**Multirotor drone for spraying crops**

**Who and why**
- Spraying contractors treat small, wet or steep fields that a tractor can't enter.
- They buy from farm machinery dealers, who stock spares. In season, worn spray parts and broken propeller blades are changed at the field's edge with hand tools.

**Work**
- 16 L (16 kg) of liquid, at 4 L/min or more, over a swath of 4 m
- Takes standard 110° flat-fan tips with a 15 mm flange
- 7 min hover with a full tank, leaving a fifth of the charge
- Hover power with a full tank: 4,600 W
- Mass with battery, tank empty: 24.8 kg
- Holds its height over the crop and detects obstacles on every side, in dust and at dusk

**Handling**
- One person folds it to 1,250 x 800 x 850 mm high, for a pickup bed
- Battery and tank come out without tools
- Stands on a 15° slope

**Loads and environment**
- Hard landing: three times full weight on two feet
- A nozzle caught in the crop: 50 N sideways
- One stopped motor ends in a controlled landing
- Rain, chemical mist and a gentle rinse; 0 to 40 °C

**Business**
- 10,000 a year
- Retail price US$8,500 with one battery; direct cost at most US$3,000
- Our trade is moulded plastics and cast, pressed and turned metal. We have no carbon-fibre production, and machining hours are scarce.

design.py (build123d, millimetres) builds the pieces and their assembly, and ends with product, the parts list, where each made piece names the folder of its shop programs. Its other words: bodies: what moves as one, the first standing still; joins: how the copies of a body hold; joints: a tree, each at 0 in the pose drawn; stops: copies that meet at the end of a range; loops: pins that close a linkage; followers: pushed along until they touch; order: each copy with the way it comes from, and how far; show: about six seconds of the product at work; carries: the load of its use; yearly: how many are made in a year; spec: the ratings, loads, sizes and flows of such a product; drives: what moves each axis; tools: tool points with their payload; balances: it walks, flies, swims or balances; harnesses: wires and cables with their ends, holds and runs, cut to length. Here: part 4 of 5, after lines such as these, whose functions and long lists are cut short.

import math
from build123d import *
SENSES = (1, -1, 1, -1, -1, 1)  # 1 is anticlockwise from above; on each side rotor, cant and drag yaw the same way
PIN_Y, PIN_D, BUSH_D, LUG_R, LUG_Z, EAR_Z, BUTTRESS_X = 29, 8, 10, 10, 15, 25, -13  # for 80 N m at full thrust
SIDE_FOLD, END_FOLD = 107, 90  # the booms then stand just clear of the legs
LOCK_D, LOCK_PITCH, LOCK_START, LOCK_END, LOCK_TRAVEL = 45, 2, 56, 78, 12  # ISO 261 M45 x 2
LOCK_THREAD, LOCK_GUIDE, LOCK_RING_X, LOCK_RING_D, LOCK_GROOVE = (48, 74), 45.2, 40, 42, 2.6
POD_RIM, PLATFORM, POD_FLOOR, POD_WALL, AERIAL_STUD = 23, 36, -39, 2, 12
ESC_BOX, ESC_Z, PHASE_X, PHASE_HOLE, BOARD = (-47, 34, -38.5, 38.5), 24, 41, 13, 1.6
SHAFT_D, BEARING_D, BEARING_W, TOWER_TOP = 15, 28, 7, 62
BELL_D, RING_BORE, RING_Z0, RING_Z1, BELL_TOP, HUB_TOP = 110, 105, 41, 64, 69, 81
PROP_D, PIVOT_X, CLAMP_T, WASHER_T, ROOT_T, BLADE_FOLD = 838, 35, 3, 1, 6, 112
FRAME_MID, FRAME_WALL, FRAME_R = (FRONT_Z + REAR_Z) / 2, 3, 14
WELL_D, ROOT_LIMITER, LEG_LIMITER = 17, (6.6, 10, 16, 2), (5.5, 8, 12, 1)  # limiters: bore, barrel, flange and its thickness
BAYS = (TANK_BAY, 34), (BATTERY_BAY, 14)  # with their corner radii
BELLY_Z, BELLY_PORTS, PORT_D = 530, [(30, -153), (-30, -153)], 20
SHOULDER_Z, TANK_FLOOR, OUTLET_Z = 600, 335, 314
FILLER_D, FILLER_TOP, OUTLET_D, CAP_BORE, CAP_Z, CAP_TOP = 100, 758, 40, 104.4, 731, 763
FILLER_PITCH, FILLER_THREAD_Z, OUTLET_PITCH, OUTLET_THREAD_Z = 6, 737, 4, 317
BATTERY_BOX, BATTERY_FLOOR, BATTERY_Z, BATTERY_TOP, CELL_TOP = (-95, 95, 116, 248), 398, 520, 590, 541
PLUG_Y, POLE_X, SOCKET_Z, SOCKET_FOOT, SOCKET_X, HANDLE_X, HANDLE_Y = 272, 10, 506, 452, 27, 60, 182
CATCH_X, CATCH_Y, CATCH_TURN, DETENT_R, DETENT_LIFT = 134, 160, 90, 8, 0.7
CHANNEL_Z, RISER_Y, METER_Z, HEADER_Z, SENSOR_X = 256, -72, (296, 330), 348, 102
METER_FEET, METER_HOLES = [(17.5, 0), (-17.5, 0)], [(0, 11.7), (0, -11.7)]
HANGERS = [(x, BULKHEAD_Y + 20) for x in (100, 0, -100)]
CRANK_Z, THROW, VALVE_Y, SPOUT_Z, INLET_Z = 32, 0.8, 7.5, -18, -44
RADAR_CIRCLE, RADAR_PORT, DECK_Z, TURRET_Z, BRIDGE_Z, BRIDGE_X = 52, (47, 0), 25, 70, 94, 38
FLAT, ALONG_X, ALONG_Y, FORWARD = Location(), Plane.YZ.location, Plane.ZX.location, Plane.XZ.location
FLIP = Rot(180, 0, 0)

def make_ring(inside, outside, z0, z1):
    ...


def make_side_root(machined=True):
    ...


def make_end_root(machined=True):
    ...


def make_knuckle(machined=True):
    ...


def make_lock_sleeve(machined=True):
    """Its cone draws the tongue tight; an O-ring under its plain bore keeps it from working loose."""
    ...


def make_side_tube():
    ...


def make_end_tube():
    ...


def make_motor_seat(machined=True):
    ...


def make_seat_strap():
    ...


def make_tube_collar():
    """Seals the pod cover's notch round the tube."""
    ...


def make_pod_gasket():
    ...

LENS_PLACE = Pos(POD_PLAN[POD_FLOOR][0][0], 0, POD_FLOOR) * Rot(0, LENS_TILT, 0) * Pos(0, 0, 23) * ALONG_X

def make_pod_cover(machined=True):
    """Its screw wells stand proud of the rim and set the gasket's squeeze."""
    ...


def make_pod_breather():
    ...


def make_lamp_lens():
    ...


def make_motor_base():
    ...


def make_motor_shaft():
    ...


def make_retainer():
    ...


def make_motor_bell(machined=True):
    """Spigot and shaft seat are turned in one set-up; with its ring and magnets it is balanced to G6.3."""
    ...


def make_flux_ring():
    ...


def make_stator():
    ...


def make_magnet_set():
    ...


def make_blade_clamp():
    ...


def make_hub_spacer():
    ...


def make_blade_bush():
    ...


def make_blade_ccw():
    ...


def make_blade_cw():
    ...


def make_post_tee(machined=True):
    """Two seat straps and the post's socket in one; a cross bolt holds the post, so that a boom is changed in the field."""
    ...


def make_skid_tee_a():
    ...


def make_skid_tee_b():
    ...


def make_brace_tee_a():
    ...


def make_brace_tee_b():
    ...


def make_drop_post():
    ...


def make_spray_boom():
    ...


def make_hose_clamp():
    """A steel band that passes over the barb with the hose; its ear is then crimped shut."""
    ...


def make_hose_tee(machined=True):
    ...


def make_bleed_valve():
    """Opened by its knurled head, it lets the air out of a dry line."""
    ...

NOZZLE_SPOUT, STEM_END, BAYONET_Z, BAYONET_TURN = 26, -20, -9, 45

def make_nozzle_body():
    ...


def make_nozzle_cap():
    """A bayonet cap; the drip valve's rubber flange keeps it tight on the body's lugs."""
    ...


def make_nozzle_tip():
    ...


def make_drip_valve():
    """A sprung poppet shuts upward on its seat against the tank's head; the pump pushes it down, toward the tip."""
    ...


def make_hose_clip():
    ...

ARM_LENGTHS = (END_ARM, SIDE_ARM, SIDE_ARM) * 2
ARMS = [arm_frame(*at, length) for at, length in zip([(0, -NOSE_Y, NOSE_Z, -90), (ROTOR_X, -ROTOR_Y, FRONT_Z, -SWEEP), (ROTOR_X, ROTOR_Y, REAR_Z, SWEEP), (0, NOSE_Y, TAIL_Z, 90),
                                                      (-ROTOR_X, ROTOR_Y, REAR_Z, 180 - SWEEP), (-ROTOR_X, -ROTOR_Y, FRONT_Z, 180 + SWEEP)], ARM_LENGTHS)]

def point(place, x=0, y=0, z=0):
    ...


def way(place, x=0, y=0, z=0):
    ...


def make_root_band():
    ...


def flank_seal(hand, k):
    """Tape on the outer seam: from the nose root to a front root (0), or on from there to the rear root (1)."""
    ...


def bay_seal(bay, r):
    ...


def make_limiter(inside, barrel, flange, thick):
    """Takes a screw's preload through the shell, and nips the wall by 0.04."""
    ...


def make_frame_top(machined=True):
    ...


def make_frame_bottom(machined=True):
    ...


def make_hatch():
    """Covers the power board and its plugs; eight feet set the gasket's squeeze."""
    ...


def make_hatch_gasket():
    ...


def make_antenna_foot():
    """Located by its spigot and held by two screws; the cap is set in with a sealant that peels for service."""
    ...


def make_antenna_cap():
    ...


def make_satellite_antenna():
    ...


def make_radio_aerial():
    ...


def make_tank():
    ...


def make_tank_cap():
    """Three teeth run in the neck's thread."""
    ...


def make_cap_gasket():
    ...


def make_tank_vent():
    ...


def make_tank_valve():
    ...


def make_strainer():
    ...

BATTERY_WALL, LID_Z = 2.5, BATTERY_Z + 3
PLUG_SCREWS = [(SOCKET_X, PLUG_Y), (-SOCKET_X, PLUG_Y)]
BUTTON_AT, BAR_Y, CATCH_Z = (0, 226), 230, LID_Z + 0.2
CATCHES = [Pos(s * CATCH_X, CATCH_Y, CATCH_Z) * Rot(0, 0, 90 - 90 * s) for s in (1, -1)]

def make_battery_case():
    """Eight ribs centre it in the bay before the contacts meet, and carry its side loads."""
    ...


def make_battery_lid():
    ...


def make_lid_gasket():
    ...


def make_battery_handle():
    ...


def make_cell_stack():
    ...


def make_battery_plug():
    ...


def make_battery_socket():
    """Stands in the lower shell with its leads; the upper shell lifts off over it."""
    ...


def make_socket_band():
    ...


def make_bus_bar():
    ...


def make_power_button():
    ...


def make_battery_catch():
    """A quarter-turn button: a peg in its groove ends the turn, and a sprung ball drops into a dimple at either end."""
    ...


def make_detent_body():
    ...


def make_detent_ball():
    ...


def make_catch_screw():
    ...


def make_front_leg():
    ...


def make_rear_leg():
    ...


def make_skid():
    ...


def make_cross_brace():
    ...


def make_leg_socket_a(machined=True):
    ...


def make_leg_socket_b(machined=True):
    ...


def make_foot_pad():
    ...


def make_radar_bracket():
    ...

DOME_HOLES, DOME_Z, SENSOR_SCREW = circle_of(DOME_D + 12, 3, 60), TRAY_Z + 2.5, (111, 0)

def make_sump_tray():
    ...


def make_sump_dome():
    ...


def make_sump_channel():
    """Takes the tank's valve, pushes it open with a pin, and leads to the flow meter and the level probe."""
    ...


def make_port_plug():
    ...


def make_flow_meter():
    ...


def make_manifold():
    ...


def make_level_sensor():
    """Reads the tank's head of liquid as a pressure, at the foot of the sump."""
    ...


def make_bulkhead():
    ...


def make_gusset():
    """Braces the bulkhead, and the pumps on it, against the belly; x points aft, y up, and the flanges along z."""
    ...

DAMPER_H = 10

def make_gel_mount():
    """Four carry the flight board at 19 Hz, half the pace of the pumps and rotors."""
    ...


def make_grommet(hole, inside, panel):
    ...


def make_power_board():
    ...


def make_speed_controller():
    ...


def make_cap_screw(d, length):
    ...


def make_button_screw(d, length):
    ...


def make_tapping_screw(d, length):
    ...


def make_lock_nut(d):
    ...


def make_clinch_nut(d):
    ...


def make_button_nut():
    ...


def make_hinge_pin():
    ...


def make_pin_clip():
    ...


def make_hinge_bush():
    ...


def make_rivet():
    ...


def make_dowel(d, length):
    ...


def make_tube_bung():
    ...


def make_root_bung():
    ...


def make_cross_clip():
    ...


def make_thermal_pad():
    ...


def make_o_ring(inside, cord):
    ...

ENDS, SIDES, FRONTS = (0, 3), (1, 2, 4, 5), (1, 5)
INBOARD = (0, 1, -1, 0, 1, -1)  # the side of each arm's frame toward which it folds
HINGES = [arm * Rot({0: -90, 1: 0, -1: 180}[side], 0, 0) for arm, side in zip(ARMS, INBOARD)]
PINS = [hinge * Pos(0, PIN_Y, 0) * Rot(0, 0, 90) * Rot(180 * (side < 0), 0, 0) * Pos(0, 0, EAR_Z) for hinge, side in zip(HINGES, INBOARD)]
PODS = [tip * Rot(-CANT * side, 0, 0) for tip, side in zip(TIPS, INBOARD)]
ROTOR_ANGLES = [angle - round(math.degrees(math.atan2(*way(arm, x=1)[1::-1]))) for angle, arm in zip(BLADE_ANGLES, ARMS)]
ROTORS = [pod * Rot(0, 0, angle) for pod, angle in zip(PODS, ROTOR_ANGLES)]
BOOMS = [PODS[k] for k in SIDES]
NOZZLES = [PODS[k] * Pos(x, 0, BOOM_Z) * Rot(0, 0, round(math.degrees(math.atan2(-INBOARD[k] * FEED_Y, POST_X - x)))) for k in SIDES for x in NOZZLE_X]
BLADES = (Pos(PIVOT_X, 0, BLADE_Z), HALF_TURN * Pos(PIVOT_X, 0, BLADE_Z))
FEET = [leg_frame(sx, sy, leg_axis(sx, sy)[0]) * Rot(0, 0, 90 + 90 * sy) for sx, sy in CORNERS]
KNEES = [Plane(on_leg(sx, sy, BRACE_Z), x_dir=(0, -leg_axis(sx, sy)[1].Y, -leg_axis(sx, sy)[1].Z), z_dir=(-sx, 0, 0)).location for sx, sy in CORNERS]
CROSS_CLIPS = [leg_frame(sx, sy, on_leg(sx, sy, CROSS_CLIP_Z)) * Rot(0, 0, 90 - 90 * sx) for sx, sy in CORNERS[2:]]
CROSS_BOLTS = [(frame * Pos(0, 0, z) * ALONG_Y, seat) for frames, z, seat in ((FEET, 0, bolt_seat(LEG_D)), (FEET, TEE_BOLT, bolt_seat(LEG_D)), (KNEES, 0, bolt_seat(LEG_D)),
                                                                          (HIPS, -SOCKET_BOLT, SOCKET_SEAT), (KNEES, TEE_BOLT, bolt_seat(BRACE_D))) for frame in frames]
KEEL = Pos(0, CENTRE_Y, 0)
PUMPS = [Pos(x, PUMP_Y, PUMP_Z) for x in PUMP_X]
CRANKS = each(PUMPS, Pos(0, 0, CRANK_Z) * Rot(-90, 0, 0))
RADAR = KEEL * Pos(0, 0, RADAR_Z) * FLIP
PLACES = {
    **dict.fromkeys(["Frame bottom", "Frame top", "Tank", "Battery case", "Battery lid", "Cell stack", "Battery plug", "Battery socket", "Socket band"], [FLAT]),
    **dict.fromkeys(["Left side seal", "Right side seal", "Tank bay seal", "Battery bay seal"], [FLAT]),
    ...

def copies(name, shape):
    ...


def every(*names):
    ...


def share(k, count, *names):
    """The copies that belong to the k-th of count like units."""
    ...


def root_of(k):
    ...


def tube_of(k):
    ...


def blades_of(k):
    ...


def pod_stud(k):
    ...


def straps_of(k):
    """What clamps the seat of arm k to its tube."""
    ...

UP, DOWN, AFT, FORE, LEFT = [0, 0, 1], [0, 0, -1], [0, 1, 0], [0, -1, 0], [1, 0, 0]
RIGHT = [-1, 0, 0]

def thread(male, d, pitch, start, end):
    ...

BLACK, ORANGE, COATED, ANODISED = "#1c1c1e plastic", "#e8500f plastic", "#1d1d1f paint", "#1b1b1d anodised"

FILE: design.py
MADE = [
    ("PA6-GF30", BLACK, "Frame top, Frame bottom, Blade CCW, Blade CW, Lock sleeve, Spray boom, Skid tee A, Skid tee B, Brace tee A, Brace tee B, "
                        "Radar bracket, Sump tray, Battery catch, Pump body"),
    ("aluminium 6061-T6", ANODISED, "Side tube, End tube, Drop post"),
    ("aluminium A380", COATED, "Side root, End root, Knuckle, Motor seat, Seat strap, Post tee, Motor bell, Hub spacer, Leg socket A, Leg socket B, Radar base"),
    ("aluminium A380", "aluminium", "Radar housing, Antenna plate"),
    ("aluminium 6061-T6", ANODISED, "Motor base, Front leg, Rear leg, Skid, Cross brace"),
    ("aluminium 7075-T6", ANODISED, "Blade clamp, Radar shaft"),
    ("aluminium 5052-H32", ANODISED, "Bulkhead, Gusset, Radar bridge, Battery handle"),
    ("stainless steel 420", "stainless steel", "Motor shaft"),
    ("stainless steel 304", "stainless steel", "Blade bush, Retainer"),
    ("mild steel S235", COATED, "Flux ring"),
    ("mild steel S235", "zinc steel", "Counterweight"),
    ("sintered stainless steel", "stainless steel", "Eccentric"),
    ("copper", "copper", "Bus bar"),
    ("PC-ABS", BLACK, "Pod cover"),
    ("PC-ABS", ORANGE, "Nose cover"),
    ("PC-ABS V0", "#38393c plastic", "Battery case, Battery lid"),
    ("ASA", BLACK, "Antenna foot, Antenna cap, Sump dome, Hatch"),
    ("PC", "#b8bcbc plastic", "Lamp lens"),
    ("PC", "#101012 plastic", "Radar cover"),
    ("HDPE", "#e9e9e6 plastic", "Tank"),
    ("PP", "#55564e plastic", "Tank cap"),
    ("PP", BLACK, "Sump channel, Manifold, Valve plate, Pump head"),
    ("acetal (POM)", BLACK, "Hose tee, Nozzle body"),
    ("PPS-GF40", "#6b5a3c plastic", "Pump rod"),
    ("acetal (POM)", "#d96a1e plastic", "Nozzle cap"),
    ("TPU", "black rubber", "Hose clip"),
    ("rubber EPDM", "black rubber", "Foot pad, Tube bung, Root bung, Cap gasket"),
    ("foam", "black rubber", "Nose gasket, Camera gasket, Hatch gasket, Pod gasket, Tube collar, Lid gasket"),
    ("rubber FKM", "black rubber", "Diaphragm, Head gasket"),
    ("FR4", "green plastic", "Power board, Speed controller, Flight board, Spray board, Radar board, Radar processor"),
]
STANDARD = {
    "ISO7380 M3x6": "Card screw, Radome screw, Bridge screw, Panel screw, Altimeter screw", "ISO7380 M3x12": "Weight screw",
    "ISO7380 M3x8": "Controller screw, Pod screw, Nose screw, Sensor screw, Plug screw, Radar board screw, Deck screw, Manifold screw",
    "ISO7380 M4x8": "Hanger screw, Pole screw", "ISO7380 M4x25": "Hub screw, Bracket bolt", "ISO7380 M4x30": "Brace bolt, Radar screw", "ISO7380 M4x35": "Leg bolt, Post bolt",
    "ISO7380 M5x10": "Retainer screw, Leg screw, Handle screw", "ISO7380 M6x14": "Root screw", "ISO7380 M6x22": "Blade bolt",
    "ISO4762 M4x10": "Motor screw", "ISO4762 M4x20": "Strap screw", "ISO2338 3x12": "Stator pin", "ISO10511 M4": "Leg nut, Bracket nut, Post nut", "ISO7040 M6": "Blade nut",
    "TAPPING 2.9x9.5": "Power board screw, Socket screw, Mast screw, Hatch screw, Meter screw, Channel screw, Dome screw, Lid screw, Camera screw, Pump motor screw, Pump screw",
    "TAPPING 2.9x13": "Head screw", "TAPPING 4.2x16": "Shell screw",
    "DIN6799 7": "Pin clip", "RIVET 4x4": "Tube rivet, Gusset rivet", "CLINCH M3": "Nose nut, Mount nut, Panel nut", "CLINCH M4": "Hanger nut", "STANDOFF M3x8": "Standoff", "STANDOFF M3x25": "Altimeter post",
    "INSERT M5x7": "Catch insert", "ORING 132x2": "Radar seal", "ORING 42x2": "Sleeve ring", "ORING 17x2": "Coupling seal", "ORING 9.5x1.5": "Meter seal", "ORING 7.5x1.5": "Probe seal",
    "BEARING 6902": "Motor bearing outer, Motor bearing inner", "BEARING 688": "Radar bearing outer, Radar bearing inner, Pump bearing outer, Pump bearing inner",
}
ROTOR_MOTOR = "frameless outer-rotor motor 100 x 15: wound stator of 36 slots and 42 magnets, 75 rpm/V, 58.8 V 2400 W peak"
PUMP_MOTOR, RADAR_MOTOR = "brushless motor 36 x 38, 24 V 20 W, 2400 rpm", "frameless outer-rotor motor 46 x 14, 12 V 6 W, with Hall index sensor"
DETENT, HOSE_CLAMPS = "knurled press-in spring ball plunger 4 x 5, ball 3, 3 to 7 N", ("Tee clamp", "Nozzle clamp", "Pump clamp", "Manifold clamp")
UNITS = {
    "Stator": (ROTOR_MOTOR, "steel", "copper", 330),
    "Magnet set": (ROTOR_MOTOR, "steel", "nickel", 60),
    "Hinge bush": ("flanged wrapped bronze bush 8 x 10 x 11, CuSn8, 120 MPa", "bronze", "bronze", 3.5),
    "Hinge pin": ("hardened headed pin 8 g6 x 53 with a clip groove", "stainless steel 420", "stainless steel", 22),
    "Root limiter": ("knurled flanged compression limiter M6, 10 x 3, flange 16", "aluminium 7075-T6", ANODISED, 1.1),
    "Leg limiter": ("knurled flanged compression limiter M5, 8 x 3, flange 12", "aluminium 7075-T6", ANODISED, 0.5),
    **{name: ("self-adhesive closed-cell EPDM sponge tape 3 x 1", "foam", "black rubber", grams)
       for name, grams in {"Left end seal": 0.1, "Right end seal": 0.1, "Left side seal": 0.2, "Right side seal": 0.2, "Tank bay seal": 0.5, "Battery bay seal": 0.3}.items()},
    **dict.fromkeys(["Root band", "Socket band"], ("self-adhesive closed-cell EPDM sponge tape 8 x 1.5", "foam", "black rubber", 0.2)),
    "Phase grommet": ("rubber grommet 13 x 10 for a 3 mm wall", "rubber EPDM", "black rubber", 0.6),
    "Pod breather": ("screw-in membrane vent M6, IP67", "PA6-GF30", BLACK, 0.6),
    "Gel mount": ("silicone gel bobbin mount 8 x 10, M3 stud and M3 socket, 0.2 N/mm in shear", "silicone", "grey rubber", 1.2),
    **dict.fromkeys(HOSE_CLAMPS, ("stepless ear clamp 7 to 8.7 x 5, for 8 mm hose", "stainless steel 304", "stainless steel", 0.8)),
    "Bleed valve": ("hand bleed valve M5 with FKM seal", "acetal (POM)", BLACK, 0.8),
    "Detent body": (DETENT, "stainless steel 304", "stainless steel", 0.25),
    "Detent ball": (DETENT, "stainless steel 420", "stainless steel", 0.1),
    "Weight spacer": ("spacer sleeve 3.2 x 6 x 5", "aluminium", "aluminium", 0.3),
    "Altimeter": ("60 GHz radar altimeter module 40 x 30, 0.3 to 30 m, 3.3 V 0.5 W, with lead", "FR4", "gold", 7),
    "Blade spring": ("wave spring 9.3 x 22, 1.8 high when free, 110 N/mm", "stainless steel 301", "stainless steel", 0.8),  # drawn flat
    "Motor spacer": ("ground spacer sleeve 15 x 18 x 5", "steel", "steel", 3),
    "Radar spacer": ("ground spacer sleeve 8 x 10 x 8.5", "steel", "steel", 2),
    "Blade washer": ("PTFE friction washer 9 x 22 x 1", "PTFE", "white plastic", 0.7),
    "Thermal pad": ("silicone thermal pad 26 x 1", "silicone", "grey rubber", 1.5),
    "Radio aerial": ("2.4 and 5.8 GHz dipole antenna with M6 stud and lead", "ABS", BLACK, 14),
    "Satellite antenna": ("helical RTK GNSS antenna 18 x 60 with lead", "ABS", "copper", 18),
    "Nozzle tip": ("flat-fan spray tip 110-015, 0.6 L/min", "acetal (POM)", "#d96a1e plastic", 2),
    "Drip valve": ("spring-loaded anti-drip check valve cartridge 9 x 18 with FKM gasket flange 15 x 2.5, opens at 0.3 bar", "rubber FKM", "black rubber", 1.8),
    "Tank vent": ("snap-in breather valve 8", "silicone", "grey rubber", 1),
    "Tank valve": ("self-closing tank coupling for a 40 x 4 neck, with 20 mm spigot, open at 4 mm of lift", "PP", BLACK, 35),
    "Outlet gasket": ("flat gasket 31 x 40 x 1.5", "rubber EPDM", "black rubber", 1),
    "Strainer": ("suction strainer 30 x 48, 50 mesh", "PP", "blue plastic", 8),
    "Port plug": ("PP weld-in plug 10", "PP", BLACK, 1),
    "Flow meter": ("electromagnetic flow meter DN8, 12 V 1 W, 0.25 to 20 L/min", "PP", BLACK, 90),
    "Level sensor": ("hydrostatic level sensor, 0 to 600 mm of water, with 10 mm push-in pressure port, 12 V", "PP", BLACK, 60),
    "Cell stack": ("14S lithium polymer pouch cell stack, 51.8 V 17.5 Ah, with protection board, 350 A fuse, pre-charge switch and thermistor", "aluminium", "aluminium", 5500),
    "Battery plug": ("two-pole battery connector 60 V, 150 A and 300 A for 30 s, shrouded spring contacts", "PBT-GF30", BLACK, 45),
    "Battery socket": ("two-pole battery connector 60 V, 150 A and 300 A for 30 s, blades that float 1 mm, solder cups", "PBT-GF30", BLACK, 80),
    "Power button": ("sealed push button M12 x 0.75", "PC", "grey plastic", 4),
    "Button nut": ("panel nut M12 x 0.75", "brass", "nickel", 2),
    "Catch screw": ("shoulder screw 6 x 4.5, M5", "stainless steel 304", "stainless steel", 5),
    "Catch washer": ("light wave spring 6.4 x 12, 1.3 high when free, 25 N/mm", "stainless steel 304", "stainless steel", 0.2),
    "Camera unit": ("pilot's camera with H.264 encoder, USB 2.0 video pair and two LED lamps, 12 V 6 W", "PC", "#0c0c10 plastic", 60),
    "Cross clip": ("ratcheting nylon cross clip for 22 mm tube and 8 mm hose", "PA6-GF30", BLACK, 2),
    "Belly grommet": ("rubber grommet 20 x 8 for a 3 mm wall", "rubber EPDM", "black rubber", 1.5),
    "Nose grommet": ("rubber grommet 20 x 7 for a 2 mm wall", "rubber EPDM", "black rubber", 1.5),
    "Radar grommet": ("rubber grommet 10 x 2.6 for a 2.5 mm wall", "rubber EPDM", "black rubber", 0.6),
    "Pump motor": (PUMP_MOTOR, "steel", COATED, 122),
    "Pump shaft": (PUMP_MOTOR, "steel", "steel", 8),
    "Check valve": ("snap-in check valve 9 mm with FKM flap", "PP", "white plastic", 0.3),
    "Radar stator": (RADAR_MOTOR, "steel", "copper", 35),
    "Radar rotor": (RADAR_MOTOR, "steel", "steel", 35),
    "Fixed coil": ("ferrite pot-core transmitter coil 36, 10 W", "steel", "dark grey paint", 30),
    "Turning coil": ("ferrite pot-core receiver coil 36 with 8 mm hub, 10 W", "steel", "dark grey paint", 30),
    "Radar front end": ("24 GHz radar transceiver module with patch array, 3.3 V 1 W", "FR4", "gold", 25),
}
THREADS = {
    "Knuckle": [thread(True, LOCK_D, LOCK_PITCH, (LOCK_THREAD[1], 0, 0), (LOCK_THREAD[0], 0, 0))],
    "Lock sleeve": [thread(False, LOCK_D, LOCK_PITCH, (0, 0, LOCK_START), (0, 0, LOCK_END - 3))],
    "Radio aerial": [thread(True, 6, 1, (0, 0, 0), (0, 0, AERIAL_STUD))],
    "Pod breather": [thread(True, 6, 1, (0, 0, 0), (0, 0, 7))],
    "Bleed valve": [thread(True, 5, 0.8, (0, 0, 0), (0, 0, -5))],
    "Gel mount": [thread(True, 3, 0.5, (0, 0, 0), (0, 0, -4)), thread(False, 3, 0.5, (0, 0, DAMPER_H), (0, 0, DAMPER_H - 4.6))],
    "Flow meter": [thread(False, 3, 0.5, (x, y, METER_Z[1]), (x, y, METER_Z[1] - 7)) for x, y in METER_HOLES],
    "Level sensor": [thread(False, 3, 0.5, (*SENSOR_SCREW, DOME_Z), (*SENSOR_SCREW, DOME_Z + 8))],
    "Power button": [thread(True, 12, 0.75, (0, 0, 0), (0, 0, -12))],
    "Button nut": [thread(False, 12, 0.75, (0, 0, 0), (0, 0, 2.5))],
    "Catch screw": [thread(True, 5, 0.8, (0, 0, 0), (0, 0, -7))],
    "Cell stack": [thread(False, 4, 0.7, (x, BAR_Y, CELL_TOP), (x, BAR_Y, CELL_TOP - 8)) for x in (POLE_X, -POLE_X)],
    "Battery plug": [*(thread(False, 4, 0.7, (x, PLUG_Y, CELL_TOP), (x, PLUG_Y, CELL_TOP - 8)) for x in (POLE_X, -POLE_X)), *(thread(False, 3, 0.5, (x, y, LID_Z), (x, y, LID_Z + 6)) for x, y in PLUG_SCREWS)],
}
PIECES = {
    **{name: {"folder": name.lower().replace(" ", "_"), "material": material, "finish": finish} for material, finish, names in MADE for name in names.split(", ")},
    **{name: {"bought": part + " stainless" * part.startswith(("ISO", "TAPPING")) + " with locking patch" * part.startswith(("ISO7380", "ISO4762"))}
       for part, names in STANDARD.items() for name in names.split(", ")},
    **{name: {"bought": part, "material": material, "finish": finish, "grams": grams} for name, (part, material, finish, grams) in UNITS.items()},
}
for piece, threads in THREADS.items():
    PIECES[piece]["threads"] = threads

UNLOCKED = 360 * LOCK_TRAVEL / LOCK_PITCH
FOLDS = (END_FOLD, SIDE_FOLD, SIDE_FOLD) * 2
ROTOR_TORQUE, ROTOR_PEAK, ROTOR_RPM = 2.8, 6, 3200  # 22 A and 47 A at 0.127 N m/A


def stowed(k):
    """Sleeve open, hub across the arm, both blades laid back along it."""
    across = (90 + 6 * INBOARD[k] - ROTOR_ANGLES[k] + 180) % 360 - 180
    return {f"lock {k + 1}": UNLOCKED, f"rotor {k + 1}": across, f"blade {k + 1}a": 88, f"blade {k + 1}b": -88}


BODIES, JOINS, JOINTS, STOPS, DRIVES, LOOPS, FOLLOWERS = {"frame": ["Frame bottom-1"]}, [], [], [], [], [], []


def join(how, first, second):
    """Joins each copy of the first piece to the copy of the second that belongs to the same unit."""
    many, few = every(first), every(second)
    JOINS.extend([copy, few[k * len(few) // len(many)], how] for k, copy in enumerate(many))


def hinge(name, on, frame, **more):
    JOINTS.append({"name": name, "type": "hinge", "on": on, "moves": name, "at": point(frame), "axis": way(frame, z=1), **more})


for k in range(6):
    number, arm, rotor = k + 1, f"arm {k + 1}", f"rotor {k + 1}"
    BODIES[arm] = [tube_of(k), *straps_of(k), *share(k, 6, "Knuckle", "Sleeve ring", "Hinge pin", "Pin clip", "Tube rivet", "Tube bung", "Tube collar", "Motor seat", "Strap screw", "Speed controller", "Thermal pad"),
                   *share(k, 6, "Controller screw", "Pod cover", "Pod gasket", "Pod screw", "Lamp lens", "Motor base", "Motor screw", "Stator", "Stator pin", "Phase grommet", "Motor bearing outer")]
    if k in SIDES:
        BODIES[arm] += share(SIDES.index(k), 4, "Post bolt", "Post nut", "Drop post", "Spray boom", "Hose tee", "Bleed valve", "Tee clamp", "Hose clip", "Nozzle body", "Nozzle clamp", "Nozzle cap", "Nozzle tip", "Drip valve")
        JOINS += [[clip, tube_of(k), "press"] for clip in share(SIDES.index(k), 4, "Hose clip")]
    BODIES[arm].append(pod_stud(k))
    BODIES[f"sleeve {number}"] = [f"Lock sleeve-{number}"]
    BODIES[rotor] = share(k, 6, "Motor bell", "Motor shaft", "Flux ring", "Magnet set", "Motor bearing inner", "Motor spacer", "Retainer", "Retainer screw", "Blade clamp", "Hub spacer", "Hub screw",
                          "Blade bush", "Blade washer", "Blade spring", "Blade bolt", "Blade nut")
    JOINS.append([tube_of(k), f"Knuckle-{number}", "glue"])
    first = stowed(k)
    if k in FRONTS:  # the rear arm of that side folds first
        rear = k + INBOARD[k]
        first = {**stowed(rear), f"fold {rear + 1}": SIDE_FOLD, **first}
    # the sleeve holds an arm only when it is spread; a folded arm swings freely
    hinge(f"fold {number}", "frame", HINGES[k] * Pos(0, PIN_Y, 0), moves=arm, range=[0, FOLDS[k]], after=first, holds_by=[f"Lock sleeve-{number}", root_of(k)])
    STOPS += [{"joint": f"fold {number}", "at": at, "between": [f"Knuckle-{number}", root_of(k)]} for at in (0, FOLDS[k])]
    hinge(f"lock {number}", arm, HINGES[k] * ALONG_X, moves=f"sleeve {number}", type="screw", pitch=LOCK_PITCH, range=[0, UNLOCKED])
    hinge(rotor, arm, PODS[k] * Pos(0, 0, BELL_TOP))
    DRIVES.append({"joint": rotor, "by": [f"Stator-{number}", f"Magnet set-{number}"], "rated": ROTOR_TORQUE, "peak": ROTOR_PEAK, "speed": 6 * ROTOR_RPM})
    for letter, copy, spring, place in zip("ab", blades_of(k), share(k, 6, "Blade spring"), BLADES):
        BODIES[f"blade {number}{letter}"] = [copy]
        hinge(f"blade {number}{letter}", rotor, ROTORS[k] * place, range=[-BLADE_FOLD, BLADE_FOLD], holds_by=[spring, copy])

for k, (pump, crank) in enumerate(zip(PUMPS, CRANKS)):
    shaft, rod, diaphragm = f"pump {k + 1}", f"rod {k + 1}", f"diaphragm {k + 1}"
    BODIES[shaft], BODIES[rod], BODIES[diaphragm] = share(k, 4, "Pump shaft", "Eccentric", "Pump bearing inner"), share(k, 4, "Pump rod", "Pump bearing outer"), share(k, 4, "Diaphragm")
    hinge(shaft, "frame", crank)
    hinge(diaphragm, "frame", pump, type="slide", range=[-THROW, THROW])
    hinge(rod, diaphragm, pump * ALONG_Y, range=[-3, 0.1], flexes=f"Diaphragm-{k + 1}")
    LOOPS.append({"between": [rod, shaft], "at": point(crank, THROW), "axis": AFT})
    DRIVES.append({"joint": shaft, "by": share(k, 4, "Pump motor", "Pump shaft"), "rated": 0.08, "peak": 0.2, "speed": 14400})

BODIES["radar"] = every("Radar shaft", "Radar rotor", "Radar bearing inner", "Radar spacer", "Turning coil", "Radar bridge", "Bridge screw", "Panel nut", "Panel screw", "Antenna plate", "Radar front end", "Radar processor",
                        "Counterweight", "Weight spacer", "Weight screw", "Altimeter", "Altimeter post", "Altimeter screw")
BODIES["tank"], BODIES["outlet"], BODIES["cap"] = every("Tank"), every("Tank valve", "Coupling seal", "Outlet gasket", "Strainer"), every("Tank cap", "Cap gasket", "Tank vent")
BODIES["battery"] = every("Battery case", "Battery lid", "Lid gasket", "Cell stack", "Battery plug", "Battery handle", "Handle screw", "Power button", "Button nut", "Lid screw", "Plug screw", "Bus bar", "Pole screw")
hinge("radar", "frame", RADAR * Pos(0, 0, TURRET_Z))
DRIVES.append({"joint": "radar", "by": every("Radar stator", "Radar rotor"), "rated": 0.05, "peak": 0.1, "speed": 5400})
hinge("tank", "frame", KEEL * Pos(0, 0, SHOULDER_Z), type="slide", range=[0, 340], loose=True)
hinge("cap", "tank", KEEL * Pos(0, 0, CAP_Z), type="screw", pitch=FILLER_PITCH, range=[0, 1620], comes_out=True)
hinge("outlet", "tank", KEEL * Pos(0, 0, OUTLET_Z) * FLIP, type="screw", pitch=OUTLET_PITCH, range=[0, 1170], comes_out=True, after={"tank": 340})
for n, frame in enumerate(CATCHES, 1):
    catch, ball = f"Battery catch-{n}", f"Detent ball-{n}"
    BODIES[f"catch {n}"], BODIES[f"detent {n}"] = [catch], [ball]
    hinge(f"catch {n}", "frame", frame, range=[0, CATCH_TURN], holds_by=[ball, catch])
    hinge(f"detent {n}", "frame", frame * Pos(DETENT_R, 0, 0), type="slide", range=[-DETENT_LIFT - 0.1, 0.05])
    STOPS += [{"joint": f"catch {n}", "at": at, "between": [catch, "Frame top-1"]} for at in (0, CATCH_TURN)]
    FOLLOWERS.append({"joint": f"detent {n}", "between": [ball, catch], "toward": 1})
hinge("battery", "frame", Pos(0, HANDLE_Y, BATTERY_Z), type="slide", range=[0, 140], comes_out=True, after={"catch 1": CATCH_TURN, "catch 2": CATCH_TURN}, holds_by="hand")

SEAM_SEALS = ("Left end seal", "Right end seal", "Left side seal", "Right side seal", "Tank bay seal", "Battery bay seal")
for how, pairs in {
    "press": [("Motor bearing outer", "Motor base"), ("Motor shaft", "Motor bell"), ("Foot pad", "Skid"), ("Standoff", "Bulkhead"), ("Nose nut", "Bulkhead"), ("Mount nut", "Bulkhead"),
              ("Flux ring", "Motor bell"), ("Stator pin", "Motor base"), ("Pump bearing outer", "Pump rod"), ("Leg limiter", "Frame bottom"), ("Detent body", "Frame top"), ("Altimeter post", "Radar bridge"),
              ("Panel nut", "Radar bridge"), ("Eccentric", "Pump shaft"), ("Radar bearing outer", "Radar housing"), ("Radar rotor", "Radar shaft"), ("Strainer", "Tank valve"), ("Cap gasket", "Tank cap"),
              ("Nozzle body", "Spray boom"),  # a light push fit; its flange and the bayonet cap shut it in
              ("Catch insert", "Frame top")],  # knurled and set with heat
    "glue": [("Stator", "Motor base"), ("Magnet set", "Flux ring"), ("Lamp lens", "Pod cover"), ("Spray boom", "Drop post"),
             ("Satellite antenna", "Antenna foot"), ("Antenna cap", "Antenna foot"), ("Radar stator", "Radar housing"), ("Fixed coil", "Radar base"), ("Turning coil", "Radar shaft"),
             ("Radar front end", "Antenna plate"), ("Pump bearing inner", "Eccentric"),
             # the rest by adhesive film
             ("Thermal pad", "Motor seat"), ("Cell stack", "Battery case"), ("Nose gasket", "Bulkhead"), ("Hatch gasket", "Frame top"), ("Pod gasket", "Motor seat"), ("Lid gasket", "Battery case"),
             ("Camera gasket", "Nose cover"), ("Camera gasket", "Camera unit"), ("Socket band", "Battery socket"), *((seal, "Frame bottom") for seal in SEAM_SEALS)],
    "snap": [("Tank vent", "Tank cap"), ("Hose tee", "Spray boom"), ("Check valve", "Valve plate"), ("Pin clip", "Hinge pin")],
    "clamp": [("Cross clip", "Rear leg")],
    "crimp": [("Tee clamp", "Hose tee"), ("Nozzle clamp", "Nozzle body"), ("Pump clamp", "Pump head"), ("Manifold clamp", "Manifold")],
    "overmould": [("Diaphragm", "Pump rod")],
}.items():
    for pair in pairs:
        join(how, *pair)
JOINS += [["Port plug-1", "Sump channel-1", "weld"], ["Port plug-2", "Manifold-1", "weld"]]  # ultrasonic
JOINS += [[nut, plate, "press"] for nut, plate in zip(every("Hanger nut"), every("Bulkhead") * len(HANGERS) + every("Gusset"))]
JOINS += [[limiter, shell, "press"] for n, shell in enumerate(every("Frame bottom", "Frame top")) for limiter in share(n, 2, "Root limiter")]
for k in range(6):
    JOINS += [*([seal, tube_of(k), "press"] for seal in share(k, 6, "Tube bung", "Tube collar")), *([strap, tube_of(k), "clamp"] for strap in straps_of(k)), [f"Root band-{k + 1}", root_of(k), "glue"],
              *([bush, root_of(k), "press"] for bush in share(k, 6, "Hinge bush", "Root bung"))]


def put(what, source=None, travel=40, **more):
    step = {"put": [what] if isinstance(what, str) else list(what), **more}
    return {**step, "from": source, "travel": travel} if source else step


def group(name, *steps):
    return {"group": name, "steps": list(steps)}


def along_own_axis(these, travel=15):
    return [put(copy, way(PLACES[name][int(number) - 1], z=1), travel) for copy in these for name, number in [copy.rsplit("-", 1)]]


def arm_steps(k):
    mine, number = lambda *names: share(k, 6, *names), k + 1
    up, down, out, pin, nip = way(PODS[k], z=1), way(PODS[k], z=-1), way(PODS[k], x=1), way(HINGES[k], z=1), way(HINGES[k], z=-1)
    bearings = mine("Motor bearing outer", "Motor bearing inner")
    slid_on = [put(copy, out, 480) for copy in share(SIDES.index(k), 4, "Hose clip")] if k in SIDES else []
    return [
        group(f"bell {number}", put(mine("Motor bell")), put(mine("Motor shaft"), up, 45), put(mine("Flux ring"), down), put(mine("Magnet set"), down)),
        group(f"seat {number}", put(mine("Motor seat")), put(mine("Phase grommet"), up), put(mine("Pod gasket"), down)),
        group(f"pod {number}", put(mine("Motor base")), put(bearings[0::2], down), put(mine("Motor spacer"), up), put(bearings[1::2], up), put(mine("Stator pin"), up), put(mine("Stator"), up), put(f"@bell {number}", up),
              put(mine("Retainer"), down), put(mine("Retainer screw"), down), put(f"@seat {number}", down), put(mine("Motor screw"), down),
              put(mine("Thermal pad"), down), put(mine("Speed controller"), down), put(mine("Controller screw"), down)),
        group(f"arm {number}", put(mine("Knuckle")), put(mine("Sleeve ring"), out, 70), put(tube_of(k), out, 70), put(mine("Lock sleeve"), out, ARM_LENGTHS[k]), put(mine("Tube rivet")[0], pin, 12), put(mine("Tube rivet")[1], nip, 12),
              *slid_on, put(mine("Tube collar"), out), put(mine("Tube bung"), out), put(f"@pod {number}", up), put(straps_of(k), down), put(mine("Strap screw"), down)),
        group(f"root {number}", put(root_of(k)), put(mine("Hinge bush")[0], pin, 15), put(mine("Hinge bush")[1], nip, 15), put(mine("Root bung"), way(ARMS[k], x=-1), 15),
              put(mine("Root band"), in_place="wound")),
        put(f"@root {number}", UP, 60), put(every("Root screw")[2 * k:2 * k + 2], DOWN, 35),
        put(f"@arm {number}", out, 50), put(mine("Hinge pin"), way(PINS[k], z=1), 48), put(mine("Pin clip"), way(PINS[k], x=1), 15),
    ]


def propeller_steps(k):
    mine, up, down = lambda *names: share(k, 6, *names), way(PODS[k], z=1), way(PODS[k], z=-1)
    return [group(f"propeller {k + 1}", put(mine("Blade clamp")[0]), put(mine("Hub spacer", "Blade bush"), up), put(mine("Blade washer"), up), put(blades_of(k), up),
                  put(mine("Blade spring"), up), put(mine("Blade clamp")[1], up), put(mine("Blade bolt"), up), put(mine("Blade nut"), down)),
            put(f"@propeller {k + 1}", up), put(mine("Hub screw"), up)]


def cover_steps(k):
    down = way(PODS[k], z=-1)
    return [group(f"cover {k + 1}", put(f"Pod cover-{k + 1}"), put(f"Lamp lens-{k + 1}", way(PODS[k] * LENS_PLACE, z=1)), put(pod_stud(k), down)),
            put(f"@cover {k + 1}", down, 70), put(share(k, 6, "Pod screw"), down, 70)]


def boom_steps(k):
    mine, up, down = lambda *names: share(k, 4, *names), way(BOOMS[k], z=1), way(BOOMS[k], z=-1)
    return [group(f"feed {k + 1}", put(mine("Hose tee")), *along_own_axis(mine("Bleed valve", "Tee clamp"))),
            group(f"boom {k + 1}", put(mine("Spray boom")), put(mine("Drop post"), up, 50), put(f"@feed {k + 1}", up), put(mine("Nozzle body"), up), *along_own_axis(mine("Nozzle clamp")), put(mine("Drip valve"), down),
                  put(mine("Nozzle tip"), down), *(put(cap, down, turn={"at": point(NOZZLES[2 * k + c]), "axis": up, "angle": -BAYONET_TURN}) for c, cap in enumerate(mine("Nozzle cap")))),
            put(f"@boom {k + 1}", down), *along_own_axis(mine("Post bolt", "Post nut"), 40)]


def pump_steps(k):
    mine = lambda *names: share(k, 4, *names)
    return [group(f"piston {k + 1}", put(mine("Pump rod")), put(mine("Diaphragm"), DOWN), put(mine("Pump bearing outer", "Pump bearing inner"), AFT)),
            group(f"crank {k + 1}", put(mine("Pump motor", "Pump shaft")), put(mine("Eccentric"), FORE)),
            group(f"valves {k + 1}", put(mine("Valve plate")), put(mine("Check valve")[0], UP), put(mine("Check valve")[1], DOWN)),
            group(f"pump {k + 1}", put(mine("Pump body")), put(f"@piston {k + 1}", DOWN, 60), put(f"@crank {k + 1}", AFT), put(mine("Pump motor screw"), AFT),
                  put(f"@valves {k + 1}", DOWN), put(mine("Head gasket"), DOWN), put(mine("Pump head"), DOWN), put(mine("Head screw"), DOWN), *along_own_axis(mine("Pump clamp")))]


def gear_steps():
    bolts, legs = every("Leg bolt", "Brace bolt"), every("Front leg", "Rear leg")
    bolted = lambda *numbers: [put(copy, way(CROSS_BOLTS[n][0], z=side)) for n in numbers for copy, side in ((bolts[n], 1), (f"Leg nut-{n + 1}", -1))]
    steps = [put(every("Leg socket A", "Leg socket B"), DOWN), put(every("Leg screw"), UP)]
    for k in range(4):
        steps += [put(legs[k], way(FEET[k], z=-1), 50), *bolted(12 + k)]
    steps += [put(clip, way(frame, z=-1), 350) for clip, frame in zip(every("Cross clip"), CROSS_CLIPS)]
    for tube, frames, tee, corners, numbers in (("Cross brace-1", KNEES, "Brace tee", (0, 1), (8, 16)), ("Cross brace-2", KNEES, "Brace tee", (2, 3), (8, 16)),
                                                ("Skid-1", FEET, "Skid tee", (0, 2), (0, 4)), ("Skid-2", FEET, "Skid tee", (1, 3), (0, 4))):
        (a, b), near, far = corners, way(frames[corners[0]], y=1), way(frames[corners[0]], y=-1)
        steps += [put([f"{tee} A-{a + 1}", f"{tee} B-{b + 1}"], near), put(tube, far), put([f"{tee} B-{a + 1}", f"{tee} A-{b + 1}"], far), *bolted(*(n + c for n in numbers for c in corners))]
    return [*steps, put(every("Foot pad")[0::2], AFT, 50), put(every("Foot pad")[1::2], FORE, 50)]


def in_turn(source, *names, travel=40):
    return [put(every(name), source, travel) for name in names]


RADAR_RINGS = every("Radar bearing outer", "Radar bearing inner")
ORDER = [
    put("Frame bottom-1"), put(share(0, 2, "Root limiter"), DOWN), *in_turn(UP, "Leg limiter"), *gear_steps(), *in_turn(UP, "Radar bracket", "Bracket bolt"), *in_turn(DOWN, "Bracket nut"),
    group("spindle", put("Radar shaft-1"), put("Radar rotor-1", UP)),
    group("bridge", put("Radar bridge-1"), *along_own_axis(every("Panel nut"), 10), *in_turn(UP, "Altimeter post")),
    group("turret", put("Radar housing-1"), put(RADAR_RINGS[0::2], UP, 70), put("Radar spacer-1", DOWN), put(RADAR_RINGS[1::2], DOWN), put("Radar stator-1", DOWN), put("@spindle", DOWN), put("Turning coil-1", UP, 70)),
    group("radar", put("Radar base-1"), *in_turn(DOWN, "Radar grommet", "Radar seal", "Radar board", "Radar board screw", "Fixed coil"), put("@turret", DOWN, 60), *in_turn(DOWN, "Deck screw"),
          put("@bridge", DOWN), *in_turn(DOWN, "Bridge screw"), *in_turn(LEFT, "Antenna plate", "Radar front end"), put(every("Panel screw"), LEFT),
          *in_turn(RIGHT, "Radar processor", "Weight spacer", "Counterweight", "Weight screw"), *in_turn(DOWN, "Altimeter", "Altimeter screw"), put("Radar cover-1", DOWN, 140), *in_turn(DOWN, "Radome screw")),
    group("channel", put("Sump channel-1"), put("Port plug-1", FORE)), group("manifold", put("Manifold-1"), put("Port plug-2", LEFT), *in_turn(DOWN, "Manifold clamp")),
    group("probe", put("Level sensor-1"), put("Probe seal-1", RIGHT)), group("meter", put("Flow meter-1"), put("Meter seal-1", DOWN), put("Meter seal-2", UP)),
    put("@radar", DOWN, 30), *in_turn(UP, "Sump tray", "Radar screw"), put("@channel", UP), *in_turn(UP, "Channel screw"), put("@probe", LEFT),
    put("Sensor screw-1", DOWN), put("Sump dome-1", UP, 70), *in_turn(DOWN, "Dome screw"), put("@meter", UP), *in_turn(UP, "Meter screw"), put("@manifold", UP), *in_turn(UP, "Manifold screw"),
    *(step for k in range(4) for step in pump_steps(k)),
    *(group(f"gusset {n}", put(f"Gusset-{n}"), put(f"Hanger nut-{len(HANGERS) + n}", DOWN, 8)) for n in (1, 2)),
    group("nose", put("Bulkhead-1"), *in_turn(AFT, "Standoff", "Nose nut", "Mount nut"), put(every("Hanger nut")[:len(HANGERS)], DOWN), put("@gusset 1", AFT), put("@gusset 2", AFT),
          *in_turn(FORE, "Gusset rivet", "Nose grommet", "Gel mount", "Flight board", "Spray board", "Card screw"),
          *(put(f"@pump {k + 1}", AFT, 60) for k in range(4)), *in_turn(FORE, "Pump screw")),
    put("@nose", DOWN, 20), *in_turn(UP, "Hanger screw", "Belly grommet", "Power board", "Power board screw", "Battery socket", "Socket screw"), put("Socket band-1", in_place="wound"),
    *(step for k in range(6) for step in arm_steps(k)),
    group("deck", put("Frame top-1"), put(share(1, 2, "Root limiter"), UP), *in_turn(UP, "Catch insert"), put(every("Detent body", "Detent ball"), UP),
          *in_turn(UP, "Antenna foot", "Mast screw", "Satellite antenna", "Antenna cap", travel=70)),
    *(put(seal, UP, 60) for seal in every(*SEAM_SEALS)), put("@deck", UP, 60), put(every("Root screw")[12:], UP), *in_turn(UP, "Shell screw", "Hatch gasket", "Hatch", "Hatch screw"),
    group("face", put("Nose cover-1"), *in_turn(AFT, "Camera gasket", "Camera unit", "Camera screw", travel=120)),
    put("Nose gasket-1", FORE), put("@face", [0, -1, -0.25], 20), *in_turn(FORE, "Nose screw", travel=15),
    *(step for k in range(6) for step in cover_steps(k)),
    *(step for k in range(4) for step in boom_steps(k)),
    group("lid", put("Battery lid-1"), *in_turn(UP, "Power button", "Battery handle"), *in_turn(DOWN, "Button nut", "Handle screw", travel=80)),
    group("battery", put("Battery case-1"), put("Cell stack-1", UP, 130), put("Battery plug-1", UP), *in_turn(DOWN, "Plug screw"), *in_turn(UP, "Bus bar", "Pole screw", "Lid gasket"), put("@lid", UP), *in_turn(DOWN, "Lid screw")),
    put("@battery", UP, 140), *in_turn(UP, "Battery catch", "Catch washer", "Catch screw"),
    group("valve", put("Tank valve-1"), put("Coupling seal-1", DOWN), *in_turn(UP, "Outlet gasket", "Strainer")),
    group("cap", put("Tank cap-1"), put("Cap gasket-1", DOWN), put("Tank vent-1", UP)),
    group("tank", put("Tank-1"), put("@valve", DOWN, 60, lead=OUTLET_PITCH, at=point(KEEL)), put("@cap", UP, lead=FILLER_PITCH, at=point(KEEL))),
    put("@tank", UP, 340),
    *(step for k in range(6) for step in propeller_steps(k)),
]


def running(turns):
    """Rotors, each in its sense, pumps and radar, after so many turns of the rotors."""
    return {**{f"rotor {k + 1}": 360 * turns * SENSES[k] for k in range(6)}, **{f"pump {k + 1}": 360 * turns for k in range(4)}, "radar": 120 * turns}


STOW = {joint: value + running(9).get(joint, 0) for k in range(6) for joint, value in stowed(k).items()}
SHOW = [{"move": running(9), "seconds": 4, "steady": True}, {"move": STOW, "seconds": 1},
        {"move": {f"fold {k + 1}": FOLDS[k] for k in range(6) if k not in FRONTS}, "seconds": 1}, {"move": {f"fold {k + 1}": SIDE_FOLD for k in FRONTS}, "seconds": 1}]

if __name__ == "__main__":
    assembly = Compound(children=[
        *copies("Frame bottom", make_frame_bottom()),  # Frame bottom
        *copies("Frame top", make_frame_top()),  # Frame top
        *copies("Tank", make_tank()),  # Tank
        *copies("Battery case", make_battery_case()),  # Battery case
        *copies("Battery lid", make_battery_lid()),  # Battery lid
        *copies("Cell stack", make_cell_stack()),  # Cell stack
        *copies("Battery plug", make_battery_plug()),  # Battery plug
        *copies("Battery socket", make_battery_socket()),  # Battery socket
        *copies("Shell screw", make_tapping_screw(4.2, 16)),  # Shell screw
        *copies("Root screw", make_button_screw(6, 14)),  # Root screw
        *copies("Root limiter", make_limiter(*ROOT_LIMITER)),  # Root limiter
        *copies("Root band", make_root_band()),  # Root band
        *copies("Left end seal", flank_seal(1, 0)),  # Left end seal
        *copies("Right end seal", flank_seal(-1, 0)),  # Right end seal
        *copies("Left side seal", flank_seal(1, 1)),  # Left side seal
        *copies("Right side seal", flank_seal(-1, 1)),  # Right side seal
        *copies("Tank bay seal", bay_seal(*BAYS[0])),  # Tank bay seal
        *copies("Battery bay seal", bay_seal(*BAYS[1])),  # Battery bay seal
        *copies("Socket band", make_socket_band()),  # Socket band
        *copies("Power board", make_power_board()),  # Power board
        *copies("Power board screw", make_tapping_screw(2.9, 9.5)),  # Power board screw
        *copies("Hatch", make_hatch()),  # Hatch
        *copies("Hatch gasket", make_hatch_gasket()),  # Hatch gasket
        *copies("Hatch screw", make_tapping_screw(2.9, 9.5)),  # Hatch screw
        *copies("Belly grommet", make_grommet(PORT_D, 8, FRAME_WALL)),  # Belly grommet
        *copies("Socket screw", make_tapping_screw(2.9, 9.5)),  # Socket screw
        *copies("Antenna foot", make_antenna_foot()),  # Antenna foot
        *copies("Antenna cap", make_antenna_cap()),  # Antenna cap
        *copies("Satellite antenna", make_satellite_antenna()),  # Satellite antenna
        *copies("Mast screw", make_tapping_screw(2.9, 9.5)),  # Mast screw
        *copies("Catch insert", make_ring(5, 6, -7, 0)),  # Catch insert
        *copies("Battery catch", make_battery_catch()),  # Battery catch
        *copies("Catch screw", make_catch_screw()),  # Catch screw
        *copies("Catch washer", make_ring(6.4, 12, 0, 0.5)),  # Catch washer
        *copies("Detent body", make_detent_body()),  # Detent body
        *copies("Detent ball", make_detent_ball()),  # Detent ball
        *copies("Side root", make_side_root()),  # Side root
        *copies("End root", make_end_root()),  # End root
        *copies("Knuckle", make_knuckle()),  # Knuckle
        *copies("Hinge pin", make_hinge_pin()),  # Hinge pin
        *copies("Pin clip", make_pin_clip()),  # Pin clip
        *copies("Hinge bush", make_hinge_bush()),  # Hinge bush
        *copies("Lock sleeve", make_lock_sleeve()),  # Lock sleeve
        *copies("Sleeve ring", make_o_ring(LOCK_RING_D, 2)),  # Sleeve ring
        *copies("Side tube", make_side_tube()),  # Side tube
        *copies("End tube", make_end_tube()),  # End tube
        *copies("Tube rivet", make_rivet()),  # Tube rivet
        *copies("Root bung", make_root_bung()),  # Root bung
        *copies("Tube bung", make_tube_bung()),  # Tube bung
        *copies("Motor seat", make_motor_seat()),  # Motor seat
        *copies("Pod cover", make_pod_cover()),  # Pod cover
        *copies("Pod gasket", make_pod_gasket()),  # Pod gasket
        *copies("Tube collar", make_tube_collar()),  # Tube collar
        *copies("Pod breather", make_pod_breather()),  # Pod breather
        *copies("Phase grommet", make_grommet(PHASE_HOLE, 9.8, 3)),  # Phase grommet
        *copies("Motor base", make_motor_base()),  # Motor base
        *copies("Stator", make_stator()),  # Stator
        *copies("Stator pin", make_dowel(3, 12)),  # Stator pin
        *copies("Seat strap", make_seat_strap()),  # Seat strap
        *copies("Strap screw", make_cap_screw(4, 20)),  # Strap screw
        *copies("Speed controller", make_speed_controller()),  # Speed controller
        *copies("Thermal pad", make_thermal_pad()),  # Thermal pad
        *copies("Controller screw", make_button_screw(3, 8)),  # Controller screw
        *copies("Pod screw", make_button_screw(3, 8)),  # Pod screw
        *copies("Lamp lens", make_lamp_lens()),  # Lamp lens
        *copies("Radio aerial", make_radio_aerial()),  # Radio aerial
        *copies("Motor screw", make_cap_screw(4, 10)),  # Motor screw
        *copies("Motor bearing outer", make_ring(19.6, BEARING_D, 0, BEARING_W)),  # Motor bearing outer
        *copies("Motor bearing inner", make_ring(SHAFT_D, 19.2, 0, BEARING_W)),  # Motor bearing inner
        *copies("Motor shaft", make_motor_shaft()),  # Motor shaft
        *copies("Motor bell", make_motor_bell()),  # Motor bell
        *copies("Flux ring", make_flux_ring()),  # Flux ring
        *copies("Magnet set", make_magnet_set()),  # Magnet set
        *copies("Motor spacer", make_ring(15.1, 18, 0, 5)),  # Motor spacer
        *copies("Retainer", make_retainer()),  # Retainer
        *copies("Retainer screw", make_button_screw(5, 10)),  # Retainer screw
        *copies("Blade clamp", make_blade_clamp()),  # Blade clamp
        *copies("Hub spacer", make_hub_spacer()),  # Hub spacer
        *copies("Hub screw", make_button_screw(4, 25)),  # Hub screw
        *copies("Blade bush", make_blade_bush()),  # Blade bush
        *copies("Blade washer", make_ring(9.1, 22, 0, WASHER_T)),  # Blade washer
        *copies("Blade spring", make_ring(9.3, 22, 0, WASHER_T)),  # Blade spring
        *copies("Blade bolt", make_button_screw(6, 22)),  # Blade bolt
        *copies("Blade nut", make_lock_nut(6)),  # Blade nut
        *copies("Blade CCW", make_blade_ccw()),  # Blade CCW
        *copies("Blade CW", make_blade_cw()),  # Blade CW
        *copies("Post tee", make_post_tee()),  # Post tee
        *copies("Post bolt", make_button_screw(4, 35)),  # Post bolt

        *copies("Post nut", make_lock_nut(4)),  # Post nut
        *copies("Drop post", make_drop_post()),  # Drop post
        *copies("Spray boom", make_spray_boom()),  # Spray boom
        *copies("Hose tee", make_hose_tee()),  # Hose tee
        *copies("Bleed valve", make_bleed_valve()),  # Bleed valve
        *copies("Tee clamp", make_hose_clamp()),  # Tee clamp
        *copies("Nozzle clamp", make_hose_clamp()),  # Nozzle clamp
        *copies("Pump clamp", make_hose_clamp()),  # Pump clamp
        *copies("Manifold clamp", make_hose_clamp()),  # Manifold clamp
        *copies("Hose clip", make_hose_clip()),  # Hose clip
        *copies("Nozzle body", make_nozzle_body()),  # Nozzle body
        *copies("Nozzle cap", make_nozzle_cap()),  # Nozzle cap
        *copies("Nozzle tip", make_nozzle_tip()),  # Nozzle tip
        *copies("Drip valve", make_drip_valve()),  # Drip valve
        *copies("Skid", make_skid()),  # Skid
        *copies("Foot pad", make_foot_pad()),  # Foot pad
        *copies("Skid tee A", make_skid_tee_a()),  # Skid tee A
        *copies("Skid tee B", make_skid_tee_b()),  # Skid tee B
        *copies("Front leg", make_front_leg()),  # Front leg
        *copies("Rear leg", make_rear_leg()),  # Rear leg
        *copies("Cross clip", make_cross_clip()),  # Cross clip
        *copies("Brace tee A", make_brace_tee_a()),  # Brace tee A
        *copies("Brace tee B", make_brace_tee_b()),  # Brace tee B
        *copies("Cross brace", make_cross_brace()),  # Cross brace
        *copies("Leg socket A", make_leg_socket_a()),  # Leg socket A
        *copies("Leg socket B", make_leg_socket_b()),  # Leg socket B
        *copies("Leg bolt", make_button_screw(4, 35)),  # Leg bolt
        *copies("Brace bolt", make_button_screw(4, 30)),  # Brace bolt
        *copies("Leg nut", make_lock_nut(4)),  # Leg nut
        *copies("Leg screw", make_button_screw(5, 10)),  # Leg screw
        *copies("Leg limiter", make_limiter(*LEG_LIMITER)),  # Leg limiter
        *copies("Bracket bolt", make_button_screw(4, 25)),  # Bracket bolt
        *copies("Bracket nut", make_lock_nut(4)),  # Bracket nut
        *copies("Radar bracket", make_radar_bracket()),  # Radar bracket
        *copies("Sump tray", make_sump_tray()),  # Sump tray
        *copies("Sump dome", make_sump_dome()),  # Sump dome
        *copies("Sump channel", make_sump_channel()),  # Sump channel
        *copies("Level sensor", make_level_sensor()),  # Level sensor
        *copies("Tank cap", make_tank_cap()),  # Tank cap
        *copies("Tank valve", make_tank_valve()),  # Tank valve
        *copies("Flow meter", make_flow_meter()),  # Flow meter
        *copies("Manifold", make_manifold()),  # Manifold
        *copies("Meter seal", make_o_ring(9.5, 1.5)),  # Meter seal
        *copies("Meter screw", make_tapping_screw(2.9, 9.5)),  # Meter screw
        *copies("Manifold screw", make_button_screw(3, 8)),  # Manifold screw
        *copies("Probe seal", make_o_ring(7.5, 1.5)),  # Probe seal
        *copies("Coupling seal", make_o_ring(17, 2)),  # Coupling seal
        *copies("Radar screw", make_button_screw(4, 30)),  # Radar screw
        *copies("Channel screw", make_tapping_screw(2.9, 9.5)),  # Channel screw
        *copies("Dome screw", make_tapping_screw(2.9, 9.5)),  # Dome screw
        *copies("Sensor screw", make_button_screw(3, 8)),  # Sensor screw
        *copies("Port plug", make_port_plug()),  # Port plug
        *copies("Cap gasket", make_cap_gasket()),  # Cap gasket
        *copies("Tank vent", make_tank_vent()),  # Tank vent
        *copies("Outlet gasket", make_ring(31, OUTLET_D, 0, 1.5)),  # Outlet gasket
        *copies("Strainer", make_strainer()),  # Strainer
        *copies("Battery handle", make_battery_handle()),  # Battery handle
        *copies("Handle screw", make_button_screw(5, 10)),  # Handle screw
        *copies("Power button", make_power_button()),  # Power button
        *copies("Button nut", make_button_nut()),  # Button nut
        *copies("Lid screw", make_tapping_screw(2.9, 9.5)),  # Lid screw
        *copies("Lid gasket", make_lid_gasket()),  # Lid gasket
        *copies("Plug screw", make_button_screw(3, 8)),  # Plug screw
        *copies("Bus bar", make_bus_bar()),  # Bus bar
        *copies("Pole screw", make_button_screw(4, 8)),  # Pole screw
        *copies("Bulkhead", make_bulkhead()),  # Bulkhead
        *copies("Gusset", make_gusset()),  # Gusset
        *copies("Gusset rivet", make_rivet()),  # Gusset rivet
        *copies("Gel mount", make_gel_mount()),  # Gel mount
        *copies("Mount nut", make_clinch_nut(3)),  # Mount nut
